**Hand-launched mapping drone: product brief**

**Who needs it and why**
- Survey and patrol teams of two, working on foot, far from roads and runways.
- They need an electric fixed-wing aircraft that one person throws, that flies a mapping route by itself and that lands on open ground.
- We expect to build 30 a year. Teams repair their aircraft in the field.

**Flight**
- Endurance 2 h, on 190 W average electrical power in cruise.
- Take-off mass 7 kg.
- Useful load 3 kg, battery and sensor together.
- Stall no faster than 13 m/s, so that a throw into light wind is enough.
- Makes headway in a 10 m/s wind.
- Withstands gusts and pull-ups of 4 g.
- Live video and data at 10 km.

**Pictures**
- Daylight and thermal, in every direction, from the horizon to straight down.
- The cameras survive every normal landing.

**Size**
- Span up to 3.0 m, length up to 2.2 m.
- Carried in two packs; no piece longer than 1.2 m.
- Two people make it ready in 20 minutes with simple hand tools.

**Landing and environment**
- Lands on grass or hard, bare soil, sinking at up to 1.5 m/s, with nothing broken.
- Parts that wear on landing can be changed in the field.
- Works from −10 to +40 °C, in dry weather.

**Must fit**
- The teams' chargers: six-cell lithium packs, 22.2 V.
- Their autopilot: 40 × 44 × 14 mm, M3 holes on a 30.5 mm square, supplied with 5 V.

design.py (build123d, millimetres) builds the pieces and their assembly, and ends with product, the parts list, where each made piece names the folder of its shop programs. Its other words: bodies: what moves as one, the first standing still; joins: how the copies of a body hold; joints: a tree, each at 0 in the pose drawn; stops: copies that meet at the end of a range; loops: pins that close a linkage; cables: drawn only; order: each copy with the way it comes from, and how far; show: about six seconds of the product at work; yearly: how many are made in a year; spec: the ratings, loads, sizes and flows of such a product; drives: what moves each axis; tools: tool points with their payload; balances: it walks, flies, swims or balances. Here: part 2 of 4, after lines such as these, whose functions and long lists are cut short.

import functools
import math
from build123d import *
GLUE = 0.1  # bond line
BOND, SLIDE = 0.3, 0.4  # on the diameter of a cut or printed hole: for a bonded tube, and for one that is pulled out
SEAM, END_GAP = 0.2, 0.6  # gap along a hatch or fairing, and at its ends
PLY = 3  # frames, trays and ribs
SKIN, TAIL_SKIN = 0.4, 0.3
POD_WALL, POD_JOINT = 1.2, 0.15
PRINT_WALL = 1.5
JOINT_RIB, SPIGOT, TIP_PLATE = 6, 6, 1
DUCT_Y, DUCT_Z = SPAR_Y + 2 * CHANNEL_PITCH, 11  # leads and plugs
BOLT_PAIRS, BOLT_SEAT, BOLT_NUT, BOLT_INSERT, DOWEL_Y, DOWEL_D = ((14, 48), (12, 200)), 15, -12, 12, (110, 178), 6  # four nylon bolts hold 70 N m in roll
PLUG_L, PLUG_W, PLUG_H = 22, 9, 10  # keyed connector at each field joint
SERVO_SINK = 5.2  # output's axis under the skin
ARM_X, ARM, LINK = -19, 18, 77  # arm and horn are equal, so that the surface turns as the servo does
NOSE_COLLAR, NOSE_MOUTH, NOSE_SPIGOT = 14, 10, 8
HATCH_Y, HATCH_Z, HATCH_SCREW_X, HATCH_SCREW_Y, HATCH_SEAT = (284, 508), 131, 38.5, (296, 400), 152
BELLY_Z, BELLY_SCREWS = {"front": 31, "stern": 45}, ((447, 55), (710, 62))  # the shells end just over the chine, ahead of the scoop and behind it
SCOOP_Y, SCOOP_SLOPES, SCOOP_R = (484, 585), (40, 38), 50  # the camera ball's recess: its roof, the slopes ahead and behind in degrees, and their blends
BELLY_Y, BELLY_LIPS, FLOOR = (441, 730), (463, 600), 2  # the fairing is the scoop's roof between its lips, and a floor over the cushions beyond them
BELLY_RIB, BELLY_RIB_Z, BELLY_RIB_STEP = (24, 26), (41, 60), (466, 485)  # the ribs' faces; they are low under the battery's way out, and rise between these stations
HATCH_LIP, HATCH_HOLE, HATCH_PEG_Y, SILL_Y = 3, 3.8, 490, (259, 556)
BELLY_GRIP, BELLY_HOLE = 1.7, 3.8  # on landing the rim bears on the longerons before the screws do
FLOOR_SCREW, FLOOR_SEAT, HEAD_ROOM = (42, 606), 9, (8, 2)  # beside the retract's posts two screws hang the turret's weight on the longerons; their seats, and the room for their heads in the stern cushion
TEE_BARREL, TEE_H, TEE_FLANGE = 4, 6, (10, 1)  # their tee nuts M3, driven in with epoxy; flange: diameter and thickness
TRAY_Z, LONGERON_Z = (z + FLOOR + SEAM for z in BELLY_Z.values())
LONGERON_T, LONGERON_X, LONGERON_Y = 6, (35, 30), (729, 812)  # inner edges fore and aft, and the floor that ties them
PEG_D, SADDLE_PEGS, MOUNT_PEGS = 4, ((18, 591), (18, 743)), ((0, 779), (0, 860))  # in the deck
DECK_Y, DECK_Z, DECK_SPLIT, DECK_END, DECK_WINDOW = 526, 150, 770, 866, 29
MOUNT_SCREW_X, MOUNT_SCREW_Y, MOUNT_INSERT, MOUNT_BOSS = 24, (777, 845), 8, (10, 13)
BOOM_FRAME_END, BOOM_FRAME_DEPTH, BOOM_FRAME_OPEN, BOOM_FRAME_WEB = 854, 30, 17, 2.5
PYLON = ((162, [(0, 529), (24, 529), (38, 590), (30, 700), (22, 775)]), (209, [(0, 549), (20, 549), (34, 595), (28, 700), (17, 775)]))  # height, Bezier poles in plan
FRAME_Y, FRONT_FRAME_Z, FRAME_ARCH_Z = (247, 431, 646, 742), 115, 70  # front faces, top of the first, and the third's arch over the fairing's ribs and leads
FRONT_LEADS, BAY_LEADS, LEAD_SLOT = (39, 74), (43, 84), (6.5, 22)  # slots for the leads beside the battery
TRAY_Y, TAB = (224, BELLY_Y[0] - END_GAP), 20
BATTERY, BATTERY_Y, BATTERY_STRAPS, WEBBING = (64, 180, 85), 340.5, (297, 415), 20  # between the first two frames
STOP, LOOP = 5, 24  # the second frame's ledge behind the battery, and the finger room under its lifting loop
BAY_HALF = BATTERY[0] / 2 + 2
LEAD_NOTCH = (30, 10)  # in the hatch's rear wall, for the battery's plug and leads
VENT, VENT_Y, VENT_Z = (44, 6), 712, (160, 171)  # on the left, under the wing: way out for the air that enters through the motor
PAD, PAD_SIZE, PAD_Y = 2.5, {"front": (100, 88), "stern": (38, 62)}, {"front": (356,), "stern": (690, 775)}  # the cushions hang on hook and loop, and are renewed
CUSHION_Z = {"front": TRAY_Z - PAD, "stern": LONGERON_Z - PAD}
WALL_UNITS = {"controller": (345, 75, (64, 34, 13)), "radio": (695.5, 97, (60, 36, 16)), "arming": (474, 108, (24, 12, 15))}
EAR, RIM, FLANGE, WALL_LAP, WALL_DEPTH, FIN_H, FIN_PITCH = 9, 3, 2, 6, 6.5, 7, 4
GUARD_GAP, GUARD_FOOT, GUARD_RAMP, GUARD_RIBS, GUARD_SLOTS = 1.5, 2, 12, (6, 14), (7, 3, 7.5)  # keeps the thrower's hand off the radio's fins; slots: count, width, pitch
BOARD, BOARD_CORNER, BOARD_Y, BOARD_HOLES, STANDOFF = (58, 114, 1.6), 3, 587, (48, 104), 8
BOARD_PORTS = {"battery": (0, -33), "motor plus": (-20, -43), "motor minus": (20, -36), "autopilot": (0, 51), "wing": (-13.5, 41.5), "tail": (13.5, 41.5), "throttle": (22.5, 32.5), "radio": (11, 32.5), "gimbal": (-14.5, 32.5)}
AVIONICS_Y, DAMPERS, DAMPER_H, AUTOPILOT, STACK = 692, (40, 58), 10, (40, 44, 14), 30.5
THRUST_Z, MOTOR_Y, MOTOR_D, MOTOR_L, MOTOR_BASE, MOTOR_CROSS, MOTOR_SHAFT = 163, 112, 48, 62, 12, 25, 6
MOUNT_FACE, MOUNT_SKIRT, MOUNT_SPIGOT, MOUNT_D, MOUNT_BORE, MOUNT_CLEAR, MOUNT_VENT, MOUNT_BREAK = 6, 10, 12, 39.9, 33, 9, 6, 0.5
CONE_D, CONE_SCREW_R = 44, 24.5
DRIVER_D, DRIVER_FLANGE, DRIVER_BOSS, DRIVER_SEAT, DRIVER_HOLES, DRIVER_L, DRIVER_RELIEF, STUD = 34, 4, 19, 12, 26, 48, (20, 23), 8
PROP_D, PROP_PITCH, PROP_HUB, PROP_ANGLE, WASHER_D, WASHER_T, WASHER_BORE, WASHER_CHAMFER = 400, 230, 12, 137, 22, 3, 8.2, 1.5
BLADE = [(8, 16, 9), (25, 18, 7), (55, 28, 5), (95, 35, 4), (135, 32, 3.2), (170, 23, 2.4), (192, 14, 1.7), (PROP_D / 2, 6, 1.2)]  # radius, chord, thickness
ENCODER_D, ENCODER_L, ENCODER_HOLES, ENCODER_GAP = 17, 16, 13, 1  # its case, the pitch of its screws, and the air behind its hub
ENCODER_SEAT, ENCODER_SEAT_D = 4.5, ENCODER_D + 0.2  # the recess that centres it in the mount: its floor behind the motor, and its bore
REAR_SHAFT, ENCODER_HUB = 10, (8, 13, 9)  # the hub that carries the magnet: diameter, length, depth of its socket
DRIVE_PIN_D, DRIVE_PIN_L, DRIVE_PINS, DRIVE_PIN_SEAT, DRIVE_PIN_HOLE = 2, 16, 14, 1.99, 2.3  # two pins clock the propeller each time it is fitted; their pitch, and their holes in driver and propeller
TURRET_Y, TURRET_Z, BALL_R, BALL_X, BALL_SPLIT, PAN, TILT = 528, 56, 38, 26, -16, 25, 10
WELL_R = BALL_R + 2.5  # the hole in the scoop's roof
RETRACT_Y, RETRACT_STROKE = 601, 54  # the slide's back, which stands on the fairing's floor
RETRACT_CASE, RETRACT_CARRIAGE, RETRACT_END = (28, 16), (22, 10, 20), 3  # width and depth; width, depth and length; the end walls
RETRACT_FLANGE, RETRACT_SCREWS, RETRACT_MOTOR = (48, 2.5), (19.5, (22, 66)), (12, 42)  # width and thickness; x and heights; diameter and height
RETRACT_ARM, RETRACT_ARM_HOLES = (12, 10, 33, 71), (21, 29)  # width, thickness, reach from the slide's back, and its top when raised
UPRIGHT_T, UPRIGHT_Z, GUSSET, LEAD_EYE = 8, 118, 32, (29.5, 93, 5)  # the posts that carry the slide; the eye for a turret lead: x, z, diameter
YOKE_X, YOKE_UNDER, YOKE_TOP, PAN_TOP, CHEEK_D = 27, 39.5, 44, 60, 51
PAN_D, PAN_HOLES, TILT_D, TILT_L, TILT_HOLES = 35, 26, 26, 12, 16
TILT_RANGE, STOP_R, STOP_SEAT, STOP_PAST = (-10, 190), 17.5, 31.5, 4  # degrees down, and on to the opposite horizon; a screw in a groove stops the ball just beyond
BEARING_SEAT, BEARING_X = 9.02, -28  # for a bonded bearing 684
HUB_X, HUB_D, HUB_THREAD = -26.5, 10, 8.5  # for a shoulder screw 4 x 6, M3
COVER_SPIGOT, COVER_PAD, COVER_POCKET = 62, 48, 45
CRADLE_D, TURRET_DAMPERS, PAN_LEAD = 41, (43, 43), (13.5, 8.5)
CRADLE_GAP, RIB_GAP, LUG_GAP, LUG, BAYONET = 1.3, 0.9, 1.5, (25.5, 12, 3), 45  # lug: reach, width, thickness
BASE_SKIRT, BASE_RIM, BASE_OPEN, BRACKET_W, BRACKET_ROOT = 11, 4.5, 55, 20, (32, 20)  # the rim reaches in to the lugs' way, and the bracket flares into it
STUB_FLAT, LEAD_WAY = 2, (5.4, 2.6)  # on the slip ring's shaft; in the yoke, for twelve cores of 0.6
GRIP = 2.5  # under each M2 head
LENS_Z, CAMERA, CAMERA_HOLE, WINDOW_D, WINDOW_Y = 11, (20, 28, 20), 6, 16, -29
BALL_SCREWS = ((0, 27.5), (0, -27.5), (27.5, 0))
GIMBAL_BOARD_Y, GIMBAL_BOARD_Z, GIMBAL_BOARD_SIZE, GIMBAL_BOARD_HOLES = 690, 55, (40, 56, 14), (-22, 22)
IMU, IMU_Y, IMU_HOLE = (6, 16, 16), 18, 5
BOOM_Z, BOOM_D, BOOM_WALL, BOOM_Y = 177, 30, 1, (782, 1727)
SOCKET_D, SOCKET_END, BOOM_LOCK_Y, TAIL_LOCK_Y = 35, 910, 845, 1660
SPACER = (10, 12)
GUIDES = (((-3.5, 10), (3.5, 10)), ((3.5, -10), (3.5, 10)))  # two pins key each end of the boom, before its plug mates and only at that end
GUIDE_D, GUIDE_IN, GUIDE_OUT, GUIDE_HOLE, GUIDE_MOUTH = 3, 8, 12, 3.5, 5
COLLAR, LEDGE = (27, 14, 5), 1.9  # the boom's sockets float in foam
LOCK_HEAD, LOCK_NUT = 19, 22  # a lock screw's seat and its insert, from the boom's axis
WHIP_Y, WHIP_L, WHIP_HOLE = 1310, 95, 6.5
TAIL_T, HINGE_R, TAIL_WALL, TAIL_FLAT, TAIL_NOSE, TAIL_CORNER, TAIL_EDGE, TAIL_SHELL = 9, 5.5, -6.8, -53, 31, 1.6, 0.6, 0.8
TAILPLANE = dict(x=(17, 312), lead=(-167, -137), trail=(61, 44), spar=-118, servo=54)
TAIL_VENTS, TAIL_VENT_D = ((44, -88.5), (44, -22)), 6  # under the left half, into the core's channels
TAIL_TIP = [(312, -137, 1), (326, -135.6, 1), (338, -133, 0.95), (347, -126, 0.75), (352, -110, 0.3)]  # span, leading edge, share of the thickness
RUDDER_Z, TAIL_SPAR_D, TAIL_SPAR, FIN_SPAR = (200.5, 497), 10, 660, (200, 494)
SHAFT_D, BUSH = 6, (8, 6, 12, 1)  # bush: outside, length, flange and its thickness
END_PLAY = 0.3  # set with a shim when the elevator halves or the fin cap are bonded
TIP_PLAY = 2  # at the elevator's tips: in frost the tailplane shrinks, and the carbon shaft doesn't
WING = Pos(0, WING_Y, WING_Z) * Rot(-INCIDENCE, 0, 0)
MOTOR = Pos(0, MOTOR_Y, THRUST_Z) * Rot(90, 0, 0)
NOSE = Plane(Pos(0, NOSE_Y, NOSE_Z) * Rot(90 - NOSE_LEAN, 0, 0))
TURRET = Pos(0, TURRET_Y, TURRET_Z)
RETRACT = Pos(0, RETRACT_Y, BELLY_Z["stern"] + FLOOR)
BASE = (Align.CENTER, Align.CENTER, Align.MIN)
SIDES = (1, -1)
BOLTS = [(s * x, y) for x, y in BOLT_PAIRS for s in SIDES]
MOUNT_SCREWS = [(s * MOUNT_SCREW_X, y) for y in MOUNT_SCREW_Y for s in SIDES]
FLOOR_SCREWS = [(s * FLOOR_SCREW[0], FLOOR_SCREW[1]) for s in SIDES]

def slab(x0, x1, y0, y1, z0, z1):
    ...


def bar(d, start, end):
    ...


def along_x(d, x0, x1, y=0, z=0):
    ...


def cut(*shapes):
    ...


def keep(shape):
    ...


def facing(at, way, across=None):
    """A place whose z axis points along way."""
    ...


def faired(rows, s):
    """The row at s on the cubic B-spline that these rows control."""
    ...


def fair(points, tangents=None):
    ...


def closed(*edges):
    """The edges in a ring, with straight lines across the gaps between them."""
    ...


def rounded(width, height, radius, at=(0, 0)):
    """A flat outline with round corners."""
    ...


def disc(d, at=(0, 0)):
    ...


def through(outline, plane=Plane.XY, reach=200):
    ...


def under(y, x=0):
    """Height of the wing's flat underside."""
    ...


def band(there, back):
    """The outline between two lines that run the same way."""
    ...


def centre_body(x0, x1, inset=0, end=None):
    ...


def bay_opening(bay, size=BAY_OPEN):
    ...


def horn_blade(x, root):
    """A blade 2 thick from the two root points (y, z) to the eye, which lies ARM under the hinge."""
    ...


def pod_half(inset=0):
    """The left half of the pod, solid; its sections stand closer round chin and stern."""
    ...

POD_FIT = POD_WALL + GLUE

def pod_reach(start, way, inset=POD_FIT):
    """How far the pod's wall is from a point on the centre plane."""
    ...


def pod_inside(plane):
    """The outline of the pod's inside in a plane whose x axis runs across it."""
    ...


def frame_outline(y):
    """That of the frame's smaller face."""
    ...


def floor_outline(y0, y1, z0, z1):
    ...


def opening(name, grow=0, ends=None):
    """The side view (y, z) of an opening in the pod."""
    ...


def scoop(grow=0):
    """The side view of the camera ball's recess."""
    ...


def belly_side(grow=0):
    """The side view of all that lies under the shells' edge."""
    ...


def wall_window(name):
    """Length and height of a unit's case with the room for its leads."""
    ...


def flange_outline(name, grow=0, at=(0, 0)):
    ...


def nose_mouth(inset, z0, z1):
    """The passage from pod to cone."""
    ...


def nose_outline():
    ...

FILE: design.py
def make_cushion_pad(name):
    """Hook and loop, closed."""
    with BuildPart() as pad:
        extrude(rounded(*PAD_SIZE[name], 10), amount=PAD, dir=(0, 0, 1))
    return pad.part


@functools.cache
def wall_place(name):
    """The seat of a unit's flange in the left wall: x aft, z outward."""
    (y, z, _), (length, height) = WALL_UNITS[name], wall_window(name)
    at = lambda dy, dz: Vector(pod_reach((0, y + dy, z + dz), (1, 0, 0), 0), y + dy, z + dz)
    along, up = at(length / 2, 0) - at(-length / 2, 0), at(0, height / 2) - at(0, -height / 2)
    return facing(at(0, 0), along.cross(up), along) * Pos(0, 0, -FLANGE)


def ears(name):
    return [(s * (wall_window(name)[0] + EAR) / 2, 0) for s in SIDES]


def make_wall_frame(name):
    """Bonded behind a window of the left shell; its origin is on the seat."""
    (length, height), back = wall_window(name), FLANGE - WALL_DEPTH
    with BuildPart() as frame:
        add(wall_place(name).inverse() * pod_half(POD_FIT) & Solid.extrude(Pos(0, 0, back) * flange_outline(name, WALL_LAP), (0, 0, 12)))
        cut(Solid.extrude(flange_outline(name, SLIDE), (0, 0, 9)))
        extrude(flange_outline(name), amount=-back, dir=(0, 0, -1))
        cut(through(rounded(length + 2 * SLIDE, height + 2 * SLIDE, 2)), *(through(disc(4, at)) for at in ears(name)))
    return frame.part


def make_radio_guard():
    """A cowl that stands on the radio's flange. The airstream passes through its ramps, and still air through the slots in its roof."""
    (length, height), roof = wall_window("radio"), FIN_H + GUARD_GAP
    end, width, top, (count, slot, pitch) = length / 2 + EAR, height + 2 * RIM, roof + PRINT_WALL, GUARD_SLOTS
    with BuildPart() as guard:
        extrude(flange_outline("radio"), amount=top, dir=(0, 0, 1))
        keep(through(rounded(width, 2 * top, 2 * PRINT_WALL), Plane.YZ))
        with BuildSketch(Plane.XZ):
            Polygon((-end, 0), (end, 0), (end, GUARD_FOOT), (end - GUARD_RAMP, top), (GUARD_RAMP - end, top), (-end, GUARD_FOOT), align=None)
        extrude(amount=width, both=True, mode=Mode.INTERSECT)
        tunnel = through(rounded(width - 2 * PRINT_WALL, 2 * roof, PRINT_WALL), Plane.YZ)
        ribs = [slab(-99, 99, s * y - 0.6, s * y + 0.6, 0, top) for y in GUARD_RIBS for s in SIDES]
        cut(tunnel & slab(-length / 2, length / 2, -99, 99, 0, top), (tunnel & slab(-99, 99, -99, 99, GUARD_FOOT, top)) - ribs)
        with BuildSketch():
            with GridLocations(pitch, 0, count, 1):
                SlotOverall(height - 6, slot, rotation=90)
            with Locations(*ears("radio")):
                Circle(1.7)
        extrude(amount=top, mode=Mode.SUBTRACT)
    return guard.part


def slots(length, width, *places):
    """Slots for bonded tabs."""
    with Locations(*places):
        Rectangle(length + 2 * GLUE, width + 2 * GLUE, mode=Mode.SUBTRACT)


def between(z0, z1):
    with Locations((0, (z0 + z1) / 2)):
        Rectangle(200, z1 - z0, mode=Mode.INTERSECT)


TRAY_TABS = (TAB, 3 * TAB)  # of the first two frames


def frame_on_tray(number, top):
    """The outline of a frame that stands in a slot of the tray."""
    add(frame_outline(FRAME_Y[number]))
    between(TRAY_Z + PLY, top)
    with Locations((0, TRAY_Z + PLY)):
        Rectangle(TRAY_TABS[number], 2 * PLY)


def make_front_frame():
    """Also the battery's front stop."""
    with BuildPart() as frame:
        with BuildSketch():
            frame_on_tray(0, FRONT_FRAME_Z)
            cut(*(rounded(20, 54, 7, (s * 15, 76)) for s in SIDES), rounded(*LEAD_SLOT, 3, FRONT_LEADS))
        extrude(amount=PLY)
    return frame.part


LONGERON_TAB = (LONGERON_X[0] + 7, 8)  # middle and width


def make_battery_frame():
    """A U from the tray to the hatch sill; its ledge is the battery's rear stop."""
    with BuildPart() as frame:
        with BuildSketch():
            frame_on_tray(1, HATCH_Z - PLY - GLUE)
            cut(rounded(2 * BAY_HALF, 200, 1, (0, TRAY_Z + PLY + STOP + 100)), rounded(*LEAD_SLOT, 3, BAY_LEADS))
            slots(LONGERON_TAB[1], LONGERON_T, *[(s * LONGERON_TAB[0], LONGERON_Z + LONGERON_T / 2) for s in SIDES])
        extrude(amount=PLY)
    return frame.part


FRAME_FEET = {2: [(s * (LONGERON_X[1] + 24), 20) for s in SIDES], 3: [(s * (LONGERON_X[1] + 18), 20) for s in SIDES]}  # middle and width of what enters the longerons


def make_deck_frame(number):
    """The middle (2) and the rear frame (3) are rings between longerons and deck; the middle one arches over the fairing."""
    low, top = LONGERON_Z + LONGERON_T, DECK_Z - PLY
    sill = {2: FRAME_ARCH_Z, 3: low}[number]
    with BuildPart() as frame:
        with BuildSketch():
            with Locations((0, (low + top) / 2)):
                Rectangle(200, top - low)
            for x, z, width, height in [(0, top, TAB, PLY), *((x, low, width, LONGERON_T) for x, width in FRAME_FEET[number])]:
                with Locations((x, z)):
                    Rectangle(width, 2 * height)
            keep(frame_outline(FRAME_Y[number]))
            cut(rounded(56, top - sill - 20, 14, (0, (sill + top) / 2)), rounded(2 * LONGERON_X[1], 2 * sill, 6))
        extrude(amount=PLY)
    return frame.part


def make_longerons():
    """Stiffen the shells' edges along the belly's opening, and meet in the floor that the stern cushion bears on."""
    y0, (fore, aft), step = FRAME_Y[1] + PLY, LONGERON_X, RETRACT_Y + 2 * UPRIGHT_T
    with BuildPart() as longerons:
        with BuildSketch():
            add(floor_outline(y0, LONGERON_Y[1], LONGERON_Z, LONGERON_Z + LONGERON_T))
            with Locations(*[(s * LONGERON_TAB[0], y0) for s in SIDES]):
                Rectangle(LONGERON_TAB[1], 2 * PLY)
            cut(rounded(2 * fore, step, 6, (0, step / 2)), rounded(2 * aft, LONGERON_Y[0], 6, (0, LONGERON_Y[0] / 2)), disc(2 * (WELL_R + PRINT_WALL + END_GAP), (0, TURRET_Y)))
            cut(*(rounded(20, 10, 1, (s * (belly_seat(y, z) - BELLY_GRIP + 2.5), y)) for y, z in BELLY_SCREWS for s in SIDES))  # for the fairing's lugs
            cut(*(disc(TEE_BARREL + 2 * GLUE, at) for at in FLOOR_SCREWS))
            for number, feet in FRAME_FEET.items():
                for x, width in feet:
                    slots(width, PLY, (x, FRAME_Y[number] + PLY / 2))
        extrude(amount=LONGERON_T)
    return longerons.part


def make_battery_tray():
    """The floor over the landing cushion, from the chin to the fairing."""
    with BuildPart() as tray:
        with BuildSketch():
            add(pod_inside(Plane.XY.offset(TRAY_Z)))
            between(*TRAY_Y)
            for width, y in zip(TRAY_TABS, FRAME_Y):
                slots(width, PLY, (0, y + PLY / 2))
            cut(*(rounded(4, WEBBING + 3, 1.5, (s * (BATTERY[0] / 2 + 1), y)) for s in SIDES for y in BATTERY_STRAPS))
        extrude(amount=PLY)
    return tray.part


def pattern(size, y=0):
    return [(a * size[0] / 2, y + b * size[1] / 2) for a in SIDES for b in SIDES]


WING_LEAD = (16, FRAME_Y[2] + 8)


def make_deck():
    with BuildPart() as deck:
        with BuildSketch():
            add(floor_outline(HATCH_Y[1] + 4, DECK_END, DECK_Z - PLY, DECK_Z))
            cut(*(disc(3.4, at) for at in pattern(BOARD_HOLES, BOARD_Y) + pattern(DAMPERS, AVIONICS_Y)), disc(7, WING_LEAD))
            cut(*(disc(PEG_D + 2 * GLUE, (s * x, y)) for x, y in SADDLE_PEGS for s in SIDES), *(disc(PEG_D + 2 * GLUE, at) for at in MOUNT_PEGS), *(disc(4.5, at) for at in MOUNT_SCREWS))
            cut(rounded(30, 44, 8, (0, 555)), rounded(26, 56, 8, (0, AVIONICS_Y)), rounded(30, 14, 6, (0, 761)), rounded(26, 60, 8, (0, 820)))
            slots(TAB, PLY, *[(0, y + PLY / 2) for y in FRAME_Y[2:]])
        extrude(amount=PLY)
    return deck.part


def peg(x, y, z):
    """Hangs from a printed face at z, with a lead-in."""
    return Solid.make_cone(PEG_D / 2 - 0.5, PEG_D / 2, 0.8, Plane((x, y, z - PLY + 0.2))) + bar(PEG_D, (x, y, z - PLY + 1), (x, y, z + 1))


def make_avionics_tray():
    with BuildPart() as tray:
        with BuildSketch():
            RectangleRounded(DAMPERS[0] + 12, DAMPERS[1] + 12, 6)
            cut(*(disc(3.4, at) for at in pattern(DAMPERS) + pattern((STACK, STACK))), disc(22))
        extrude(amount=PLY)
    return tray.part


def make_hatch_sill():
    """Stiffens the shells' edges along the hatch, and rises behind it to the deck."""
    (y0, y1), deck = SILL_Y, DECK_Z - PLY - GLUE
    with BuildPart() as sill:
        riser = pod_half(POD_FIT) & (slab(BAY_HALF, 99, HATCH_Y[1] + 4, y1, HATCH_Z - 1, deck) + slab(BAY_HALF - 3, 99, HATCH_Y[1] + 4, y1, deck - PLY, deck))
        extrude(Plane.XY.offset(HATCH_Z - PLY) * floor_outline(y0, y1, HATCH_Z - PLY, HATCH_Z), amount=PLY, dir=(0, 0, 1))
        for x, y in HATCH_SCREWS:
            add(bar(8, (x, y, HATCH_Z - 7), (x, y, HATCH_Z)))
            cut(bar(4, (x, y, HATCH_Z - 4), (x, y, HATCH_Z)), bar(3.4, (x, y, 0), (x, y, HATCH_Z)))
        cut(through(rounded(2 * BAY_HALF, y1 - y0, 2, (0, (y0 + y1) / 2 + 7))))  # open aft, where the battery's plug is drawn
        cut(*(through(rounded(PEG_D + 2 * SLIDE, PEG_D + 2, PEG_D / 2, (s * HATCH_SCREW_X, HATCH_PEG_Y))) for s in SIDES))  # slots for the hatch's pegs
        add([riser, riser.mirror(Plane.YZ)])
    return sill.part


HATCH_SCREWS = [(s * HATCH_SCREW_X, y) for s in SIDES for y in HATCH_SCREW_Y]


def cut_from_pod(name, inset=0, within=None):
    """The left half of the solid pod inside an opening."""
    prism = through(opening(name, -inset), Plane.YZ)
    return pod_half(inset) & (prism & within if within else prism)


def make_hatch():
    with BuildPart() as hatch:
        add(cut_from_pod("hatch"))
        posts = [bar(9.5, (x, y, HATCH_Z), (x, y, 200)) for x, y in HATCH_SCREWS if x > 0]
        cut(cut_from_pod("hatch", POD_WALL) - posts)
        lip = BAY_HALF - SLIDE
        add([slab(lip - POD_WALL, lip, HATCH_Y[0] + 18, HATCH_Y[1] - 18, HATCH_Z - HATCH_LIP, HATCH_Z + 1), peg(HATCH_SCREW_X, HATCH_PEG_Y, HATCH_Z)])  # it seats one way only
        cut(through(rounded(2 * (lip - POD_WALL), HATCH_Y[1] - HATCH_Y[0] - 24, 4, (0, sum(HATCH_Y) / 2)), reach=HATCH_Z + 2))
        cut(slab(-1, LEAD_NOTCH[0] / 2, HATCH_Y[1] - 14, HATCH_Y[1] + 1, HATCH_Z - 1, HATCH_Z + LEAD_NOTCH[1]))
        for y in HATCH_SCREW_Y:
            add(bar(8, (HATCH_SCREW_X, y, HATCH_Z), (HATCH_SCREW_X, y, HATCH_SEAT)))
            cut(bar(HATCH_HOLE, (HATCH_SCREW_X, y, 0), (HATCH_SCREW_X, y, 200)), bar(HATCH_HOLE + 3, (HATCH_SCREW_X, y, HATCH_SEAT), (HATCH_SCREW_X, y, 200)))
        mirror(about=Plane.YZ)
    return hatch.part


def belly_seat(y, z):
    """Where a side screw's head bears on the shell."""
    return max(pod_reach((0, y, z + dz), (1, 0, 0), 0) for dz in (-2.8, 0, 2.8)) + 0.05  # paint


PAN_SCREWS = [(PAN_HOLES / 2 * x, PAN_HOLES / 2 * y) for x, y in ((1, 0), (-1, 0), (0, 1), (0, -1))]


RETRACT_HOLES = [RETRACT * facing((s * RETRACT_SCREWS[0], 0, z), (0, -1, 0)) for z in RETRACT_SCREWS[1] for s in SIDES]


def make_belly_fairing():
    """The scoop's roof, with a coaming round the ball. Two ribs run its length, and rise to the posts that carry the retract."""
    (y0, y1), (inner, outer), (low, high), (eye_x, eye_z, eye) = BELLY_Y, BELLY_RIB, BELLY_RIB_Z, LEAD_EYE
    back, (pad_w, pad_l), pad_y = RETRACT_Y + UPRIGHT_T, PAD_SIZE["stern"], PAD_Y["stern"][0]
    posts = [(0, GIMBAL_BOARD_Y + y) for y in GIMBAL_BOARD_HOLES]
    pad_room = lambda grow: Solid.extrude(rounded(pad_w + 2 * (SLIDE + grow), pad_l + 2 * (SLIDE + grow), 10 + grow, (0, pad_y)), (0, 0, LONGERON_Z + grow))
    with BuildPart() as fairing:
        add(through(belly_side(FLOOR), Plane.YZ))
        with BuildSketch(Plane.YZ.offset(inner)):
            Polygon((y0, 0), (y1 - 4, 0), (y1 - 4, LONGERON_Z), (y1 - 16, high), (back + GUSSET, high), (back, UPRIGHT_Z), (RETRACT_Y, UPRIGHT_Z), (RETRACT_Y, high), (BELLY_RIB_STEP[1], high), (BELLY_RIB_STEP[0], low), (y0, low), align=None)
        extrude(amount=outer - inner)
        add([bar(2 * (WELL_R + PRINT_WALL), (0, TURRET_Y, 0), (0, TURRET_Y, high)), slab(0, 99, y0, y0 + FLOOR, 0, low), pad_room(FLOOR), *(bar(8, (*at, 0), (*at, GIMBAL_BOARD_Z)) for at in posts)])
        add(slab(RETRACT_CASE[0] / 2 + 1, outer, RETRACT_Y, back, 0, UPRIGHT_Z))
        add([slab(inner, eye_x, back - 3, back, eye_z - eye, eye_z + eye), bar(2 * eye, (eye_x, back - 3, eye_z), (eye_x, back, eye_z))])
        add([slab(belly_seat(y, z) - BELLY_GRIP - 7, 99, y - 4.5, y + 4.5, 0, z + 5) for y, z in BELLY_SCREWS])
        add(bar(FLOOR_SEAT, (*FLOOR_SCREW, BELLY_Z["stern"]), (*FLOOR_SCREW, LONGERON_Z)))
        keep(pod_half(POD_WALL + SEAM) & slab(-1, 99, y0, y1, 0, 200))
        add(pod_half(0) & slab(-1, 99, SCOOP_Y[1] - 5, BELLY_LIPS[1], 0, CUSHION_Z["stern"]))  # the rear lip is flush with its cushion
        cut(through(scoop(), Plane.YZ), through(belly_side(), Plane.YZ) - slab(-999, 999, *BELLY_LIPS, -99, 99), pad_room(0))
        cut(bar(2 * WELL_R, (0, TURRET_Y, 0), (0, TURRET_Y, 200)), slab(-1, BRACKET_W / 2 + 1.5, TURRET_Y, RETRACT_Y, RETRACT.position.Z, 200))
        cut(bar(eye, (eye_x, RETRACT_Y, eye_z), (eye_x, back, eye_z)), slab(eye_x, 99, RETRACT_Y, back, eye_z - 1, eye_z + 1))  # the lead is pressed in from the side
        cut(*(place * bar(d, (0, 0, -depth), (0, 0, 0)) for place in RETRACT_HOLES[::2] for d, depth in ((4, 4), (3.4, 6))))
        for y, z in BELLY_SCREWS:
            x = belly_seat(y, z) - BELLY_GRIP
            cut(bar(4, (x - 4, y, z), (99, y, z)), bar(3.4, (x - 9, y, z), (99, y, z)))
        cut(through(disc(BELLY_HOLE, FLOOR_SCREW)))
        mirror(about=Plane.YZ)
        cut(*(bar(d, (*at, GIMBAL_BOARD_Z - depth), (*at, GIMBAL_BOARD_Z)) for at in posts for d, depth in ((3, 4), (2.4, 5.5))))
    return fairing.part


def pylon(inset):
    """The plinth under the wing, left half."""
    wires = []
    for z, poles in PYLON:
        poles = [Vector(max(x - inset, 0), y + inset * (k < 2), z) for k, (x, y) in enumerate(poles)]
        wires.append(closed(Edge.make_bezier(*poles), Edge.make_line(poles[-1], (0, poles[-1].Y, z))))
    return Solid.make_loft(wires, ruled=True)

def make_wing_saddle():
    ahead, seat = slab(-99, 99, 0, DECK_SPLIT, 0, 300), (WING * Pos(0, DUCT_Y, under(DUCT_Y))).position.Z
    with BuildPart() as saddle:
        add([cut_from_pod("deck", 0, ahead), pylon(0) & ahead])
        inner = slab(-99, 99, 0, DECK_SPLIT - PRINT_WALL, 0, seat - 3)
        room = cut_from_pod("deck", PRINT_WALL, inner) + (pylon(2) & inner) + slab(0, DECK_WINDOW, DECK_Y + 4, DECK_SPLIT - PRINT_WALL, DECK_Z - 1, DECK_Z + 3)
        webs = [WING * bar(14, (x, y, BOLT_NUT - BOLT_INSERT - 3), (x, y, 0)) for x, y in BOLT_PAIRS] + [WING * slab(-60, 60, y - 1, y + 1, -80, 0) for _, y in BOLT_PAIRS]
        webs += [WING * bar(11, (0, y, under(y) - 12), (0, y, 0)) for y in DOWEL_Y]
        webs += [WING * slab(-PLUG_W / 2 - 2, PLUG_W / 2 + 2, DUCT_Y - PLUG_L / 2 - 2, DUCT_Y + PLUG_L / 2 + 2, under(DUCT_Y) - PLUG_H, 0)]
        cut(room - webs, WING * centre_body(-50, 50))
        cut(WING * (centre_body(-50, 50, -SLIDE) & slab(-50, 50, -9, 12, -30, 0)))  # the leading edge's tape
        cut(bar(18, (0, DECK_SPLIT - 9, BOOM_Z), (0, DECK_SPLIT + 1, BOOM_Z)))  # the tail's leads
        add([shape for x, y in SADDLE_PEGS for shape in (bar(PEG_D + 2, (x, y, DECK_Z), (x, y, DECK_Z + 5)), peg(x, y, DECK_Z))])
        mirror(about=Plane.YZ)
        for x, y in BOLTS:
            cut(WING * bar(7, (x, y, BOLT_NUT - BOLT_INSERT), (x, y, 0)), WING * bar(6.4, (x, y, BOLT_NUT - BOLT_INSERT - 5), (x, y, 0)))
        cut(*(WING * bar(DOWEL_D + BOND, (0, y, under(y) - 10), (0, y, 0)) for y in DOWEL_Y))
        cut(WING * through(rounded(PLUG_W + 2 * GLUE, PLUG_L + 2 * GLUE, 0.5, (0, DUCT_Y)), reach=30))
        cut(*(through(rounded(*VENT, 2.5, (VENT_Y, z)), Plane.YZ.offset(35), 20) for z in VENT_Z))
    return saddle.part


BOOM_PLUGS = [facing((0, y, BOOM_Z), (0, s, 0), (1, 0, 0)) for y, s in zip(BOOM_Y, SIDES)]  # z points into the boom


def socket_seat(end):
    """Beyond the boom's front (0) or rear end (1): room for the socket in its collar, a way for its leads, and holes for the guide pins."""
    rooms = [Solid.extrude(rounded(COLLAR[0] + 2 * GLUE, COLLAR[1] + 2 * GLUE, 3), (0, 0, -PLUG_H)), Solid.extrude(rounded(PLUG_L - 4, PLUG_W - 3, 2), (0, 0, -PLUG_H - LEDGE - 1))]
    return [BOOM_PLUGS[end] * room for room in (*rooms, *(bar(GUIDE_D + 2 * GLUE, (*at, -GUIDE_IN), (*at, 0)) for at in GUIDES[end]))]


def make_socket_collar():
    with BuildPart() as collar:
        with BuildSketch():
            RectangleRounded(COLLAR[0], COLLAR[1], 3)
            cut(rounded(PLUG_L, PLUG_W, 0.6))
        extrude(amount=COLLAR[2])
    return collar.part


BOOM_LOCKS = [Pos(0, BOOM_LOCK_Y, BOOM_Z) * Rot(0, 90, 0), Pos(0, TAIL_LOCK_Y, BOOM_Z)]


def lock_bores(place):
    """For an M4 screw that crosses the boom into an insert on the far side."""
    return [place * bar(d, (0, 0, a), (0, 0, b)) for d, a, b in ((8.2, -40, -LOCK_HEAD), (4.3, -40, 40), (5, LOCK_NUT - 6, 40), (8, LOCK_NUT, 40))]


def make_boom_mount():
    with BuildPart() as mount:
        add(cut_from_pod("deck", 0, slab(-99, 99, DECK_SPLIT + GLUE, 999, 0, 300)))
        room = cut_from_pod("deck", PRINT_WALL, slab(-99, 99, DECK_SPLIT + 2, 999, 0, 300)) + slab(0, 22, DECK_SPLIT + 12, DECK_END - 8, DECK_Z - 1, DECK_Z + 3)
        (front, rear), (d, high) = MOUNT_SCREW_Y, MOUNT_BOSS
        bosses = [slab(MOUNT_SCREW_X - d / 2, 60, DECK_SPLIT, front + d / 2, 0, DECK_Z + high), slab(MOUNT_SCREW_X - d / 2, 60, rear - d / 2, rear + d / 2, 0, DECK_Z + high)]
        cut(room - [*bosses, *(slab(-60, 60, y - 1, y + 1, 0, 300) for y in (805, BOOM_LOCK_Y))])
        cut(*(bar(d, (MOUNT_SCREW_X, y, DECK_Z), (MOUNT_SCREW_X, y, DECK_Z + depth)) for y in MOUNT_SCREW_Y for d, depth in ((5, MOUNT_INSERT), (4.3, MOUNT_INSERT + 3))))
        mirror(about=Plane.YZ)
        add(bar(SOCKET_D, (0, DECK_SPLIT + GLUE, BOOM_Z), (0, SOCKET_END, BOOM_Z)))
        add(BOOM_LOCKS[0] * bar(11, (0, 0, -LOCK_HEAD), (0, 0, LOCK_NUT + 2)))
        cut(bar(BOOM_D + SLIDE, (0, BOOM_Y[0], BOOM_Z), (0, 999, BOOM_Z)), *socket_seat(0))
        add([peg(x, y, DECK_Z) for x, y in MOUNT_PEGS])
        cut(*lock_bores(BOOM_LOCKS[0]))
    return mount.part


def make_boom_frame():
    """Two cheeks that lap the shells, a flange along each for the boom mount's screws, and a web behind each pair of screws."""
    y0, top = FRAME_Y[3] + PLY + GLUE, DECK_Z - PLY
    webs = [slab(-1, 99, y + 5, y + 5 + BOOM_FRAME_WEB, 0, top) for y in MOUNT_SCREW_Y]
    with BuildPart() as frame:
        add(pod_half(POD_FIT) & slab(-1, 99, y0, BOOM_FRAME_END, top - BOOM_FRAME_DEPTH, top))
        cut(pod_half(POD_FIT + PRINT_WALL) - [slab(BOOM_FRAME_OPEN, 99, 0, 999, top - PLY, top + 1), *webs])
        cut(*(bar(4.5, (MOUNT_SCREW_X, y, 0), (MOUNT_SCREW_X, y, top)) for y in MOUNT_SCREW_Y))
        mirror(about=Plane.YZ)
    return frame.part


def cone_body(inset):
    """Left half of the cone, from the motor's circle to the crease."""
    crease = [NOSE.from_local_coords(p - p.normalized() * inset * 1.4) for p in nose_outline()]
    y0, r = MOTOR_Y + MOUNT_SKIRT, CONE_D / 2 - inset
    circle = [Vector(r * math.sin(math.pi * k / 16), y0, THRUST_Z - r * math.cos(math.pi * k / 16)) for k in range(17)]
    wires = []
    for along, flare in ((0, 0), (0.25, 0.13), (0.5, 0.36), (0.75, 0.66), (1, 1)):
        points = [Vector(0 if k in (0, 16) else a.X + (b.X - a.X) * flare, a.Y + (b.Y - a.Y) * along, a.Z + (b.Z - a.Z) * flare) for k, (a, b) in enumerate(zip(circle, crease))]
        wires.append(closed(fair(points)))
    return Solid.make_loft(wires)


CONE_SCREWS = [MOTOR * Rot(0, 0, a) * Pos(CONE_SCREW_R, 0, -MOUNT_SKIRT - MOUNT_SPIGOT / 2) * Rot(0, 90, 0) for a in (45, 135, 225, 315)]


def make_nose_cone():
    y0 = MOTOR_Y + MOUNT_SKIRT
    with BuildPart() as cone:
        add(cone_body(0))
        cut(cone_body(PRINT_WALL) - [NOSE * slab(-99, 99, -99, 99, -9, 2), slab(-99, 99, 0, y0 + MOUNT_SPIGOT + 2, 0, 300)])
        mirror(about=Plane.YZ)
        add(nose_mouth(SEAM, -NOSE_SPIGOT, 1))  # its spigot sets the thrust line
        cut(nose_mouth(SEAM + PRINT_WALL, -NOSE_SPIGOT - 1, 2.5))
        add([place * bar(7.5, (0, 0, -4), (0, 0, 0)) for place in CONE_SCREWS])
        cut(*(bar(d, (0, y0 - 1, THRUST_Z), (0, y0 + MOUNT_SPIGOT + past, THRUST_Z)) for d, past in ((MOUNT_D + BOND, 0.4), (MOUNT_BORE, 3))))
        cut(*(place * bar(d, (0, 0, z), (0, 0, 6)) for place in CONE_SCREWS for d, z in ((3.4, -8), (6.2, 0))))
    return cone.part


def make_power_board():
    with BuildPart() as board:
        with BuildSketch():
            RectangleRounded(BOARD[0], BOARD[1], BOARD_CORNER)
            cut(*(disc(3.2, at) for at in pattern(BOARD_HOLES)), *(disc(4.3, BOARD_PORTS[name]) for name in ("motor plus", "motor minus")))
        extrude(amount=BOARD[2])
    return board.part


# ---------------------------------------------------------------- power train


def make_motor_mount():
    with BuildPart() as mount:
        with BuildSketch(Plane.XZ):
            back, seat = -MOUNT_SKIRT - MOUNT_SPIGOT, ENCODER_SEAT_D / 2
            Polygon((MOUNT_CLEAR / 2, 0), (MOUNT_CLEAR / 2, -ENCODER_SEAT), (seat, -ENCODER_SEAT), (seat, MOUNT_BREAK - MOUNT_FACE), (seat + MOUNT_BREAK, -MOUNT_FACE),
                    (MOUNT_BORE / 2, -MOUNT_FACE), (MOUNT_BORE / 2, back), (MOUNT_D / 2 - 0.5, back), (MOUNT_D / 2, back + 0.5), (MOUNT_D / 2, -MOUNT_SKIRT),
                    (MOTOR_D / 2 - 2, -MOUNT_SKIRT), (MOTOR_D / 2, 2 - MOUNT_SKIRT), (MOTOR_D / 2, -MOUNT_BREAK), (MOTOR_D / 2 - MOUNT_BREAK, 0), align=None)
        revolve(axis=Axis.Z)
        with PolarLocations(MOTOR_CROSS / 2, 4):
            Hole(2.25, MOUNT_FACE + 1)
        with PolarLocations(MOTOR_CROSS / 2, 4, 45):
            Hole(MOUNT_VENT / 2, MOUNT_FACE + 1)  # phase leads and cooling air
        with PolarLocations(ENCODER_HOLES / 2, 2):
            Hole(1, MOUNT_FACE + 1)  # M2
        cut(*(MOTOR.inverse() * place * bar(3, (0, 0, -10), (0, 0, 0)) for place in CONE_SCREWS))  # M3
    return mount.part


def make_motor_base():
    with BuildPart() as base:
        Cylinder(MOTOR_D / 2, MOTOR_BASE, align=BASE)
        chamfer(base.edges().group_by(Axis.Z)[0], 1.5)
        Cylinder(20.5, MOTOR_L - 8, align=BASE)  # stator
        Cylinder(MOTOR_SHAFT / 2 + 0.05, MOTOR_L, align=BASE, mode=Mode.SUBTRACT)
        with PolarLocations(MOTOR_CROSS / 2, 4):
            Cylinder(2, 7, align=BASE, mode=Mode.SUBTRACT)
        with PolarLocations(MOTOR_CROSS / 2, 4, 45):
            Cylinder(MOUNT_VENT / 2, MOTOR_L, align=BASE, mode=Mode.SUBTRACT)
    return base.part


def make_motor_bell():
    with BuildPart() as bell:
        with Locations((0, 0, MOTOR_BASE + 0.5)):
            Cylinder(MOTOR_D / 2, MOTOR_L - MOTOR_BASE - 0.5, align=BASE)
        chamfer(bell.edges().group_by(Axis.Z)[-1], 3)
        Cylinder(21, MOTOR_L - 7.5, align=BASE, mode=Mode.SUBTRACT)
        add(bar(MOTOR_SHAFT - 0.02, (0, 0, -REAR_SHAFT), (0, 0, MOTOR_L + 4)))
        with Locations((0, 0, MOTOR_L)):
            with PolarLocations(DRIVER_HOLES / 2, 4):
                Hole(1.5, 6)
            with PolarLocations(19.2, 8, 22.5):
                Hole(1.7, 9)
    return bell.part


def make_encoder_case():
    """Its open end stands on z = 0; its chip lies on the axis, behind the hub's magnet."""
    _, length, socket = ENCODER_HUB
    with BuildPart() as case:
        Cylinder(ENCODER_D / 2, ENCODER_L, align=BASE)
        chamfer(case.edges().group_by(Axis.Z)[0], 0.3)
        Cylinder(MOUNT_CLEAR / 2, REAR_SHAFT + length - socket + ENCODER_GAP - ENCODER_SEAT, align=BASE, mode=Mode.SUBTRACT)
        with PolarLocations(ENCODER_HOLES / 2, 2):
            Hole(1.2)
    return case.part


def make_encoder_hub():
    """The floor of its socket, which stops on the shaft's end, lies at z = 0."""
    outside, length, socket = ENCODER_HUB
    with BuildPart() as hub:
        with Locations((0, 0, -socket)):
            Cylinder(outside / 2, length, align=BASE)
            Cylinder(MOTOR_SHAFT / 2 + 0.01, socket, align=BASE, mode=Mode.SUBTRACT)
        chamfer(hub.edges().group_by(Axis.Z)[0], 0.3)
    return hub.part


def make_propeller_driver():
    with BuildPart() as driver:
        with BuildSketch(Plane.XZ):
            (a, b), shaft, stud = DRIVER_RELIEF, MOTOR_SHAFT / 2, STUD / 2
            Polygon((0, 6.6), (shaft - 0.1, 6.6), (shaft - 0.1, 6), (shaft, 6), (shaft, 0), (DRIVER_D / 2, 0), (DRIVER_D / 2, DRIVER_FLANGE), (DRIVER_BOSS / 2, DRIVER_FLANGE), (DRIVER_BOSS / 2, DRIVER_SEAT),
                    (stud, DRIVER_SEAT), (stud, a), (3.15, a), (3.15, b), (stud, b), (stud, DRIVER_L - 1), (stud - 1, DRIVER_L), (0, DRIVER_L), align=None)  # M8
        revolve(axis=Axis.Z)
        with Locations((0, 0, DRIVER_FLANGE)):
            with PolarLocations(DRIVER_HOLES / 2, 4):
                Hole(1.7, DRIVER_FLANGE)
        with PolarLocations(DRIVE_PINS / 2, 2):
            Hole(DRIVE_PIN_SEAT / 2)
    return driver.part


def make_propeller():
    sections = []
    for k in range(3 * len(BLADE) - 2):
        r, chord, thick = faired(BLADE, k / 3)
        twist = math.degrees(math.atan(PROP_PITCH / (2 * math.pi * r))) * (1 - 0.9 * math.exp(-((r / 32) ** 2)))  # flattens into the hub
        faces = [Edge.make_bezier((s * chord / 2, 0), (s * chord / 2, s * thick * h), (-s * chord / 2, s * thick * h), (-s * chord / 2, 0)) for s, h in ((1, 0.85), (-1, 0.5))]
        sections.append(Plane.YZ.offset(r) * (Pos(0, PROP_HUB / 2 - 0.1 * thick) * Rot(0, 0, twist) * Wire(faces)))
    blade = Solid.make_loft(sections)
    with BuildPart() as propeller:
        Cylinder(13, PROP_HUB, align=BASE)
        add([blade, Rot(0, 0, 180) * blade])
        Hole(STUD / 2 + 0.05)
        with PolarLocations(DRIVE_PINS / 2, 2):
            Hole(DRIVE_PIN_HOLE / 2)
    return propeller.part


def make_propeller_washer():
    with BuildPart() as washer:
        Cylinder(WASHER_D / 2, WASHER_T, align=BASE)
        chamfer(washer.edges().group_by(Axis.Z)[-1], WASHER_CHAMFER)
        Hole(WASHER_BORE / 2)
    return washer.part


# ---------------------------------------------------------------- camera turret


def crosswise(diameter):
    r = diameter / 2 * math.sqrt(0.5)
    return [(a * r, b * r) for a in SIDES for b in SIDES]


def ball(radius):
    return Rot(0, 90, 0) * Solid.make_sphere(radius)


def lug_outline(grow=0):
    """A bayonet lug along +x, from the hat's top outward."""
    reach, width, _ = LUG
    root = CRADLE_D / 2 - 4
    return rounded(reach - root + 2 * grow, width + 2 * grow, 1, ((root + reach) / 2, 0))


def make_cradle():
    """A hat over the pan motor; its brim hangs from the base on four dampers."""
    brim, top = PAN_TOP - DAMPER_H, PAN_TOP + GRIP
    with BuildPart() as cradle:
        with BuildSketch(Plane.XY.offset(brim)):
            RectangleRounded(TURRET_DAMPERS[0] + 9, TURRET_DAMPERS[1] + 9, 4.5)
            cut(*(disc(3.4, at) for at in pattern(TURRET_DAMPERS)))
        extrude(amount=-GRIP)
        add(bar(CRADLE_D, (0, 0, brim), (0, 0, top)))
        add([Rot(0, 0, angle) * slab(-LUG[0], LUG[0], -2, 2, brim, PAN_TOP - RIB_GAP) for angle in (0, 90)])
        for angle in (0, 180, 270):  # the base's bracket stands where a fourth would
            lug = Rot(0, 0, angle) * Solid.extrude(Pos(0, 0, top) * lug_outline(), (0, 0, LUG_GAP + LUG[2]))
            add(lug - (bar(99, (0, 0, 0), (0, 0, top + LUG_GAP)) - bar(CRADLE_D, (0, 0, 0), (0, 0, 99))))
        cut(bar(CRADLE_D - 2 * PRINT_WALL, (0, 0, 0), (0, 0, PAN_TOP)))
        with Locations((0, 0, top)):
            Hole(6.4, 5)
            with Locations(*PAN_SCREWS):
                Hole(1.2, 5)
            with Locations(PAN_LEAD):
                Hole(2.5, 5)
    return cradle.part


ARM_SEATS = [Pos(0, RETRACT_Y - at, TURRET_Z + PAN_TOP + GRIP + BASE_RIM) for at in RETRACT_ARM_HOLES]


def make_turret_base():
    """A cup over the dampers, with a rim, and a bracket that drops over the retract's arm."""
    (width, _, reach, seat), plate, foot = RETRACT_ARM, PAN_TOP + GRIP, PAN_TOP - BASE_SKIRT
    top, slide = plate + BASE_RIM, TURRET.inverse() * RETRACT
    end, (root_x, root_y) = slide.position.Y - RETRACT_CASE[1] - END_GAP, BRACKET_ROOT
    with BuildPart() as base:
        add([bar(2 * BALL_R, (0, 0, foot), (0, 0, top)), slab(-BRACKET_W / 2, BRACKET_W / 2, 0, end, foot, top)])
        with BuildSketch(Plane.XY.offset(PAN_TOP)):
            Polygon((-root_x, root_y), (root_x, root_y), (BRACKET_W / 2, end), (-BRACKET_W / 2, end), align=None)
        extrude(amount=top - PAN_TOP)
        cut(bar(BASE_OPEN, (0, 0, plate), (0, 0, top)))
        cut(bar(2 * (BALL_R - PRINT_WALL), (0, 0, 0), (0, 0, PAN_TOP)), through(disc(CRADLE_D + 2 * CRADLE_GAP)))
        cut(*(Rot(0, 0, BAYONET + 90 * k) * through(lug_outline(SLIDE)) for k in range(4)), *(through(disc(3.4, at)) for at in pattern(TURRET_DAMPERS)))
        cut(slide * slab(-(width + SLIDE) / 2, (width + SLIDE) / 2, -reach - SEAM, 0, 0, seat), *(slide * through(disc(3.4, (0, -at))) for at in RETRACT_ARM_HOLES))
    return base.part


def make_retract(part):
    """A carriage with an arm runs in an upright case, whose gearmotor stands behind it. The origin is at the foot of the case's back; the arm is drawn raised, and points forward."""
    (width, depth), (wide, deep, long), (arm, thick, reach, seat), (span, flange), (motor, high) = RETRACT_CASE, RETRACT_CARRIAGE, RETRACT_ARM, RETRACT_FLANGE, RETRACT_MOTOR
    top = RETRACT_END + RETRACT_STROKE + long
    guide = lambda play, z0: slab(-wide / 2 - play, wide / 2 + play, -(depth + deep) / 2 - play, (deep - depth) / 2 + play, z0, top)
    with BuildPart() as retract:
        if part == "arm":
            add(slab(-arm / 2, arm / 2, -reach, -depth / 2, seat - thick, seat))
            chamfer(retract.edges().group_by(Axis.Z)[-1], 0.5)
            add(guide(0, top - long))
            cut(*(through(disc(3, (0, -at))) for at in RETRACT_ARM_HOLES))
        else:
            with BuildSketch():
                add(rounded(width, depth, 1.5, (0, -depth / 2)))
            extrude(amount=top + RETRACT_END)
            with BuildSketch(Plane.XZ):
                add(rounded(span, RETRACT_SCREWS[1][1] - RETRACT_SCREWS[1][0] + 10, 3, (0, sum(RETRACT_SCREWS[1]) / 2)))
                cut(*(disc(3.4, (s * RETRACT_SCREWS[0], z)) for s in SIDES for z in RETRACT_SCREWS[1]))
            extrude(amount=flange)
            add([slab(-motor / 2 - 1, motor / 2 + 1, 0, motor + 2, 0, motor), bar(motor, (0, motor / 2 + 1, 0), (0, motor / 2 + 1, high))])  # gear case and motor
            cut(guide(0.05, RETRACT_END), slab(-arm / 2 - SEAM, arm / 2 + SEAM, -depth, -depth / 2, RETRACT_END, top))
    return retract.part


def stub_outline(play):
    """The slip ring's shaft, with its flat."""
    return disc(6 + 2 * play) & rounded(12, 12, 1, (6 - STUB_FLAT - play, 0))


def make_yoke():
    half, high = LEAD_WAY[0] / 2, YOKE_UNDER + LEAD_WAY[1]
    with BuildPart() as yoke:
        with BuildSketch(Plane.XZ):
            with BuildLine():
                RadiusArc((0, -BALL_R), (BALL_R, 0), -BALL_R)
                Polyline((BALL_R, 0), (BALL_R, YOKE_TOP - 3), (BALL_R - 3, YOKE_TOP), (6.35, YOKE_TOP), (6.35, YOKE_TOP + 1.3), (4.7, YOKE_TOP + 3), (0, YOKE_TOP + 3), (0, -BALL_R))  # a pilot in the pan rotor
            make_face()
        revolve(axis=Axis.Z)
        cut(slab(-YOKE_X, YOKE_X, -50, 50, -50, YOKE_UNDER))
        keep(slab(-50, 50, -50, 50, YOKE_UNDER, 50) + through(rounded(CHEEK_D, 100, CHEEK_D / 2 - 0.5, (0, 50 - CHEEK_D / 2)), Plane.YZ))  # its cheeks close the ball's outline
        cut(along_x(BEARING_SEAT, -50, BEARING_X), along_x(8, -50, 0), *(through(face) for face in stub_outline(0.3).faces()))
        cut(slab(YOKE_X - 1, YOKE_X + 5, -half, half, -2.5, high), slab(0, YOKE_X, -half, half, 0, high))  # way for the leads
        cut(*(along_x(d, x, 50, 0, -STOP_R) for d, x in ((2.4, 0), (3, STOP_SEAT - 4), (4.6, STOP_SEAT))))
        for a, b in crosswise(TILT_HOLES):
            cut(along_x(2.4, 0, 50, a, b), along_x(4.4, YOKE_X + GRIP, 50, a, b))
        for a, b in crosswise(PAN_HOLES):
            cut(bar(2.4, (a, b, 0), (a, b, 50)), bar(4.4, (a, b, 0), (a, b, YOKE_TOP - GRIP)))
    return yoke.part


def stop_track(width, x):
    """The way of the yoke's stop screw over the ball's side, from x outward."""
    start, end = (math.radians(270 - angle) for angle in (TILT_RANGE[1] + STOP_PAST, TILT_RANGE[0] - STOP_PAST))
    half, inner, outer = width / 2, STOP_R - width / 2, STOP_R + width / 2
    at = lambda r, a, past=0: (r * math.cos(a) - past * math.sin(a), r * math.sin(a) + past * math.cos(a))
    arc = lambda r, a, b: Edge.make_three_point_arc(at(r, a), at(r, (a + b) / 2), at(r, b))
    first = Edge.make_three_point_arc(at(inner, start), at(STOP_R, start, -half), at(outer, start))
    last = Edge.make_three_point_arc(at(outer, end), at(STOP_R, end, half), at(inner, end))
    with BuildPart(mode=Mode.PRIVATE) as track:
        with BuildSketch(Plane.YZ.offset(x)):
            add(Face(closed(arc(outer, start, end), last, arc(inner, end, start), first)))
        extrude(amount=BALL_X - x + 1, dir=(1, 0, 0))
    return track.part


def make_ball_housing():
    floor = YOKE_X - TILT_L
    with BuildPart() as housing:
        add(ball(BALL_R) & slab(BALL_SPLIT, BALL_X, -50, 50, -50, 50))
        room = ball(BALL_R - PRINT_WALL) & slab(BALL_SPLIT + 2, BALL_X - PRINT_WALL, -50, 50, -50, 50)
        room -= [along_x(TILT_D + 4.5, floor - GRIP, 50), stop_track(5.8, BALL_X - 5), *(bar(WINDOW_D + 3.4, (0, -50, s * LENS_Z), (0, WINDOW_Y + 2, s * LENS_Z)) for s in SIDES)]
        room -= [Rot(math.degrees(math.atan2(z, y)), 0, 0) * slab(BALL_SPLIT, BALL_SPLIT + 8, 24.4, 50, -3.2, 3.2) for y, z in BALL_SCREWS]
        cut(room, along_x(COVER_SPIGOT + SLIDE, -50, BALL_SPLIT + 2), along_x(TILT_D + 1.5, floor, 50), along_x(6, 0, 50), stop_track(2.8, BALL_X - 3.5))
        cut(*(along_x(2.4, 0, 20, a, b) for a, b in crosswise(TILT_HOLES)), *(along_x(3, -50, BALL_SPLIT + 8, y, z) for y, z in BALL_SCREWS))
        for s in SIDES:
            cut(bar(WINDOW_D + 2 * GLUE, (0, -50, s * LENS_Z), (0, WINDOW_Y, s * LENS_Z)), bar(WINDOW_D - 2, (0, -50, s * LENS_Z), (0, -20, s * LENS_Z)))
    return housing.part


CAMERA_SCREWS = [(a * CAMERA_HOLE, b * LENS_Z) for b in SIDES for a in SIDES]
IMU_SCREWS = [(IMU_Y, s * IMU_HOLE) for s in SIDES]


def cover_rim(x):
    return math.sqrt(BALL_R**2 - x**2)


def make_ball_cover():
    """Carries the cameras, and leads their heat out to the air."""
    seat, split, spigot = -CAMERA[0] / 2, BALL_SPLIT - GLUE, COVER_SPIGOT / 2
    with BuildPart() as cover:
        with BuildSketch():
            with BuildLine():
                Polyline((-BALL_X, cover_rim(BALL_X)), (-BALL_X, HUB_D / 2 + 1), (HUB_X, HUB_D / 2 + 1), (HUB_X, 0), (seat, 0), (seat, COVER_PAD / 2), (BALL_SPLIT + 2, COVER_PAD / 2),
                         (BALL_SPLIT + 2, spigot - 0.4), (BALL_SPLIT + 1.6, spigot), (split, spigot), (split, cover_rim(split)))
                RadiusArc((split, cover_rim(split)), (-BALL_X, cover_rim(BALL_X)), -BALL_R)
            make_face()
        revolve(axis=Axis.X)
        cut(along_x(COVER_POCKET, -50, seat - GRIP) - along_x(HUB_D, -50, 0), along_x(3, -50, HUB_X + HUB_THREAD), along_x(2.5, -50, HUB_X + HUB_THREAD + 2))  # M3
        cut(*(along_x(2.4, -50, 0, y, z) for y, z in [*CAMERA_SCREWS, *IMU_SCREWS, *BALL_SCREWS]), *(along_x(4.4, -50, BALL_SPLIT + 2 - GRIP, y, z) for y, z in BALL_SCREWS))
    return cover.part


def make_gimbal_motor(part, diameter, length, bore, holes):
    """Rotor from z = 0, base up to length; each has four M2 holes."""
    split = length - 5
    with BuildPart() as motor:
        if part == "rotor":
            add(bar(diameter, (0, 0, 0), (0, 0, split - 0.2)))
            cut(bar(bore + 3.1, (0, 0, 2), (0, 0, length)), *(bar(2, (a, b, 0), (a, b, 4.2)) for a, b in holes))
        else:
            add([bar(diameter, (0, 0, split), (0, 0, length)), bar(bore + 3, (0, 0, 2.1), (0, 0, length))])
            cut(*(bar(2, (a, b, length - 4.2), (a, b, length)) for a, b in holes))
        Hole(bore / 2)
    return motor.part


def make_slip_ring(part):
    """Capsule; z = 0 under its flange."""
    with BuildPart() as ring:
        if part == "rotor":
            extrude(Pos(0, 0, -15.2) * stub_outline(0), amount=PAN_TOP + GRIP - YOKE_TOP + 1.5 - 15.2, dir=(0, 0, -1))
            add(bar(3.9, (0, 0, -16), (0, 0, -9)))
        else:
            extrude(rounded(14, PAN_HOLES + 6, 5), amount=2, dir=(0, 0, 1))
            add(bar(12.4, (0, 0, -15), (0, 0, 0)))
            cut(bar(4, (0, 0, -15), (0, 0, -8.9)), *(bar(2.4, (a, b, 0), (a, b, 2)) for a, b in PAN_SCREWS[2:]))
    return ring.part


def make_camera(lens):
    with BuildPart() as camera:
        Box(*CAMERA)
        fillet(camera.edges().filter_by(Axis.Y), 1.5)
        add(bar(lens, (0, 0, 0), (0, WINDOW_Y + 3.2, 0)))
        cut(*(along_x(2, -20, 4.2 - CAMERA[0] / 2, s * CAMERA_HOLE) for s in SIDES))
    return camera.part


# ---------------------------------------------------------------- boom and tail


def make_boom():
    """Along y, in the aircraft's stations."""
    with BuildPart() as boom:
        add(bar(BOOM_D, (0, BOOM_Y[0], 0), (0, BOOM_Y[1], 0)))
        cut(bar(BOOM_D - 2 * BOOM_WALL, (0, 0, 0), (0, 2000, 0)))
        cut(along_x(4.2, -20, 20, BOOM_LOCK_Y), bar(4.2, (0, TAIL_LOCK_Y, -20), (0, TAIL_LOCK_Y, 20)), bar(WHIP_HOLE, (0, WHIP_Y, -20), (0, WHIP_Y, 0)))
    return boom.part


def make_boom_end(end):
    with BuildPart() as block:
        Cylinder(BOOM_D / 2 - BOOM_WALL - GLUE, PLUG_H, align=BASE)
        chamfer(block.edges().group_by(Axis.Z)[-1], 0.5)
        cut(through(rounded(PLUG_L + 2 * GLUE, PLUG_W + 2 * GLUE, 0.5)))
        with Locations(*[Pos(*at) * Rot(0, 180, 0) for at in GUIDES[end]]):
            CounterSinkHole(GUIDE_HOLE / 2, GUIDE_MOUTH / 2, counter_sink_angle=40)
    return block.part


def make_boom_spacer():
    """Props the tube where a lock screw clamps it; the leads pass on both sides."""
    with BuildPart() as spacer:
        with BuildSketch(Plane.XZ):
            Circle(BOOM_D / 2 - BOOM_WALL - GLUE)
            Rectangle(SPACER[0], BOOM_D, mode=Mode.INTERSECT)
        extrude(amount=SPACER[1] / 2, both=True)
        Hole(2.3)
    return spacer.part


def tapered(panel, key, x):
    (x0, x1), (a, b) = panel["x"], panel[key]
    return a + (b - a) * (x - x0) / (x1 - x0)


def tail_flank(panel, x, side, inset=0, trail=None, lead=None, share=1):
    """One side of a tail section at x: as far as the wall ahead of the hinge, or on to a trailing edge."""
    lead = (tapered(panel, "lead", x) if lead is None else lead) + inset
    nose, t, wall = TAIL_NOSE - inset, TAIL_T * share - inset, TAIL_WALL - (0 if trail else inset)
    heel, flat = (HINGE_R + 0.3) * share - inset, max(TAIL_FLAT, lead + nose + 2)
    knee, r = Vector(flat + 0.35 * (wall - flat), t), 0 if trail else 1.1 * (TAIL_CORNER - inset)
    corner = Vector(wall, heel) + (knee - Vector(wall, heel)).normalized() * r
    curves = [[(lead, 0), (lead, 0.55 * t), (lead + 0.45 * nose, t), (lead + nose, t)], [(lead + nose, t), (flat, t)], [(flat, t), (knee.X, t), (corner.X, corner.Y)]]
    curves += [[(wall, heel), (trail, TAIL_EDGE)]] if trail else [[(corner.X, corner.Y), (wall, heel), (wall, heel - r)], [(wall, heel - r), (wall, 0)]]
    return [(Edge.make_bezier if len(poles) > 2 else Edge.make_line)(*[(y, z * side) for y, z in poles]) for poles in curves]


def tail_foil(panel, x, *sizes):
    return band(*(tail_flank(panel, x, side, *sizes) for side in SIDES))


def tail_skin_ends(panel):
    return panel["x"][0] + GLUE, panel["x"][1] - GLUE


def tail_bay(panel):
    sink = TAIL_T - TAIL_SKIN - SERVO_SINK
    return Pos(panel["servo"], -math.sqrt(LINK**2 - sink**2), -sink)


def tail_openings(panel, servo, vents):
    return [bay_opening(tail_bay(panel))] * servo + [disc(TAIL_VENT_D, at) for at in TAIL_VENTS] * vents


def make_tail_skin(panel, side, servo=False, vents=False):
    with BuildPart() as skin:
        add(Solid.make_loft([Plane.YZ.offset(x) * band(tail_flank(panel, x, side), tail_flank(panel, x, side, TAIL_SKIN)) for x in tail_skin_ends(panel)], ruled=True))
        cut(*map(through, tail_openings(panel, servo, vents)))
    return skin.part


def spigot(panel, x0, x1):
    """Enters the skins between x0 and x1."""
    return Solid.extrude(Plane.YZ.offset(x0) * Face(tail_foil(panel, x1, TAIL_SKIN + GLUE)), (x1 - x0, 0, 0))


def control_section(trail, inset):
    r, edge = HINGE_R - inset, TAIL_EDGE * (not inset) or 0.4
    end = trail if not inset else trail * (r - edge) / (HINGE_R - TAIL_EDGE)
    return closed(Edge.make_three_point_arc((0, r), (-r, 0), (0, -r)), Edge.make_line((end, -edge), (end, edge)))


def make_control_surface(panel, x0, x1, horn):
    """A hollow elevator half or rudder, with a rib at each end and two between."""
    body = lambda a, b, inset: Solid.make_loft([Plane.YZ.offset(x) * control_section(tapered(panel, "trail", x), inset) for x in (a, b)], ruled=True)
    horn_x = panel["servo"] + ARM_X
    ribs = [x0 + 2, horn_x, (horn_x + x1) / 2, x1 - 2]
    with BuildPart() as surface:
        add(body(x0, x1, 0))
        cut(*(body(a + 2, b - 2, TAIL_SHELL) for a, b in zip(ribs, ribs[1:])))
        if horn:
            add(horn_blade(horn_x, ((-1, -HINGE_R + 1), (20, -2.5))))
        cut(along_x(SHAFT_D + BOND, x0, x1), along_x(4.2, x0, x1, 8))  # shaft; way out for the powder
    return surface.part


ELEVATOR_X = (TAILPLANE["x"][0] + BUSH[3] + END_PLAY, TAILPLANE["x"][1] - BUSH[3] - TIP_PLAY)

def make_tailplane_tip():
    x0 = TAILPLANE["x"][1]
    section = lambda x, lead, share, inset: Plane.YZ.offset(x) * tail_foil(TAILPLANE, x, inset, tapered(TAILPLANE, "trail", x) - 14 * inset, lead, share)
    with BuildPart() as tip:
        add([Solid.make_loft([section(*row, 0) for row in TAIL_TIP]), spigot(TAILPLANE, x0 - SPIGOT, x0)])
        room = Solid.make_loft([section(x0 + 1.5, -136, 1, 1.1), section(TAIL_TIP[2][0] + 3, -130, 0.89, 1.1), section(TAIL_TIP[3][0] + 1.5, -120, 0.62, 1.1)], ruled=True)
        cut(room - [along_x(TAIL_SPAR_D + 3, 0, 400, TAILPLANE["spar"]), slab(0, x0 + 10, -6, 6, -9, 9)])
        cut(along_x(TAIL_SPAR_D + BOND, 0, TAIL_SPAR / 2 + 1, TAILPLANE["spar"]), along_x(BUSH[0], 0, x0 + 12))
        cut(through(rounded(88, 11, 5, (-64, 0)), Plane.YZ, x0 + 3), along_x(4.6, 0, x0 + 4, TAILPLANE["spar"] - 10.5))  # ways out for the powder
    return tip.part
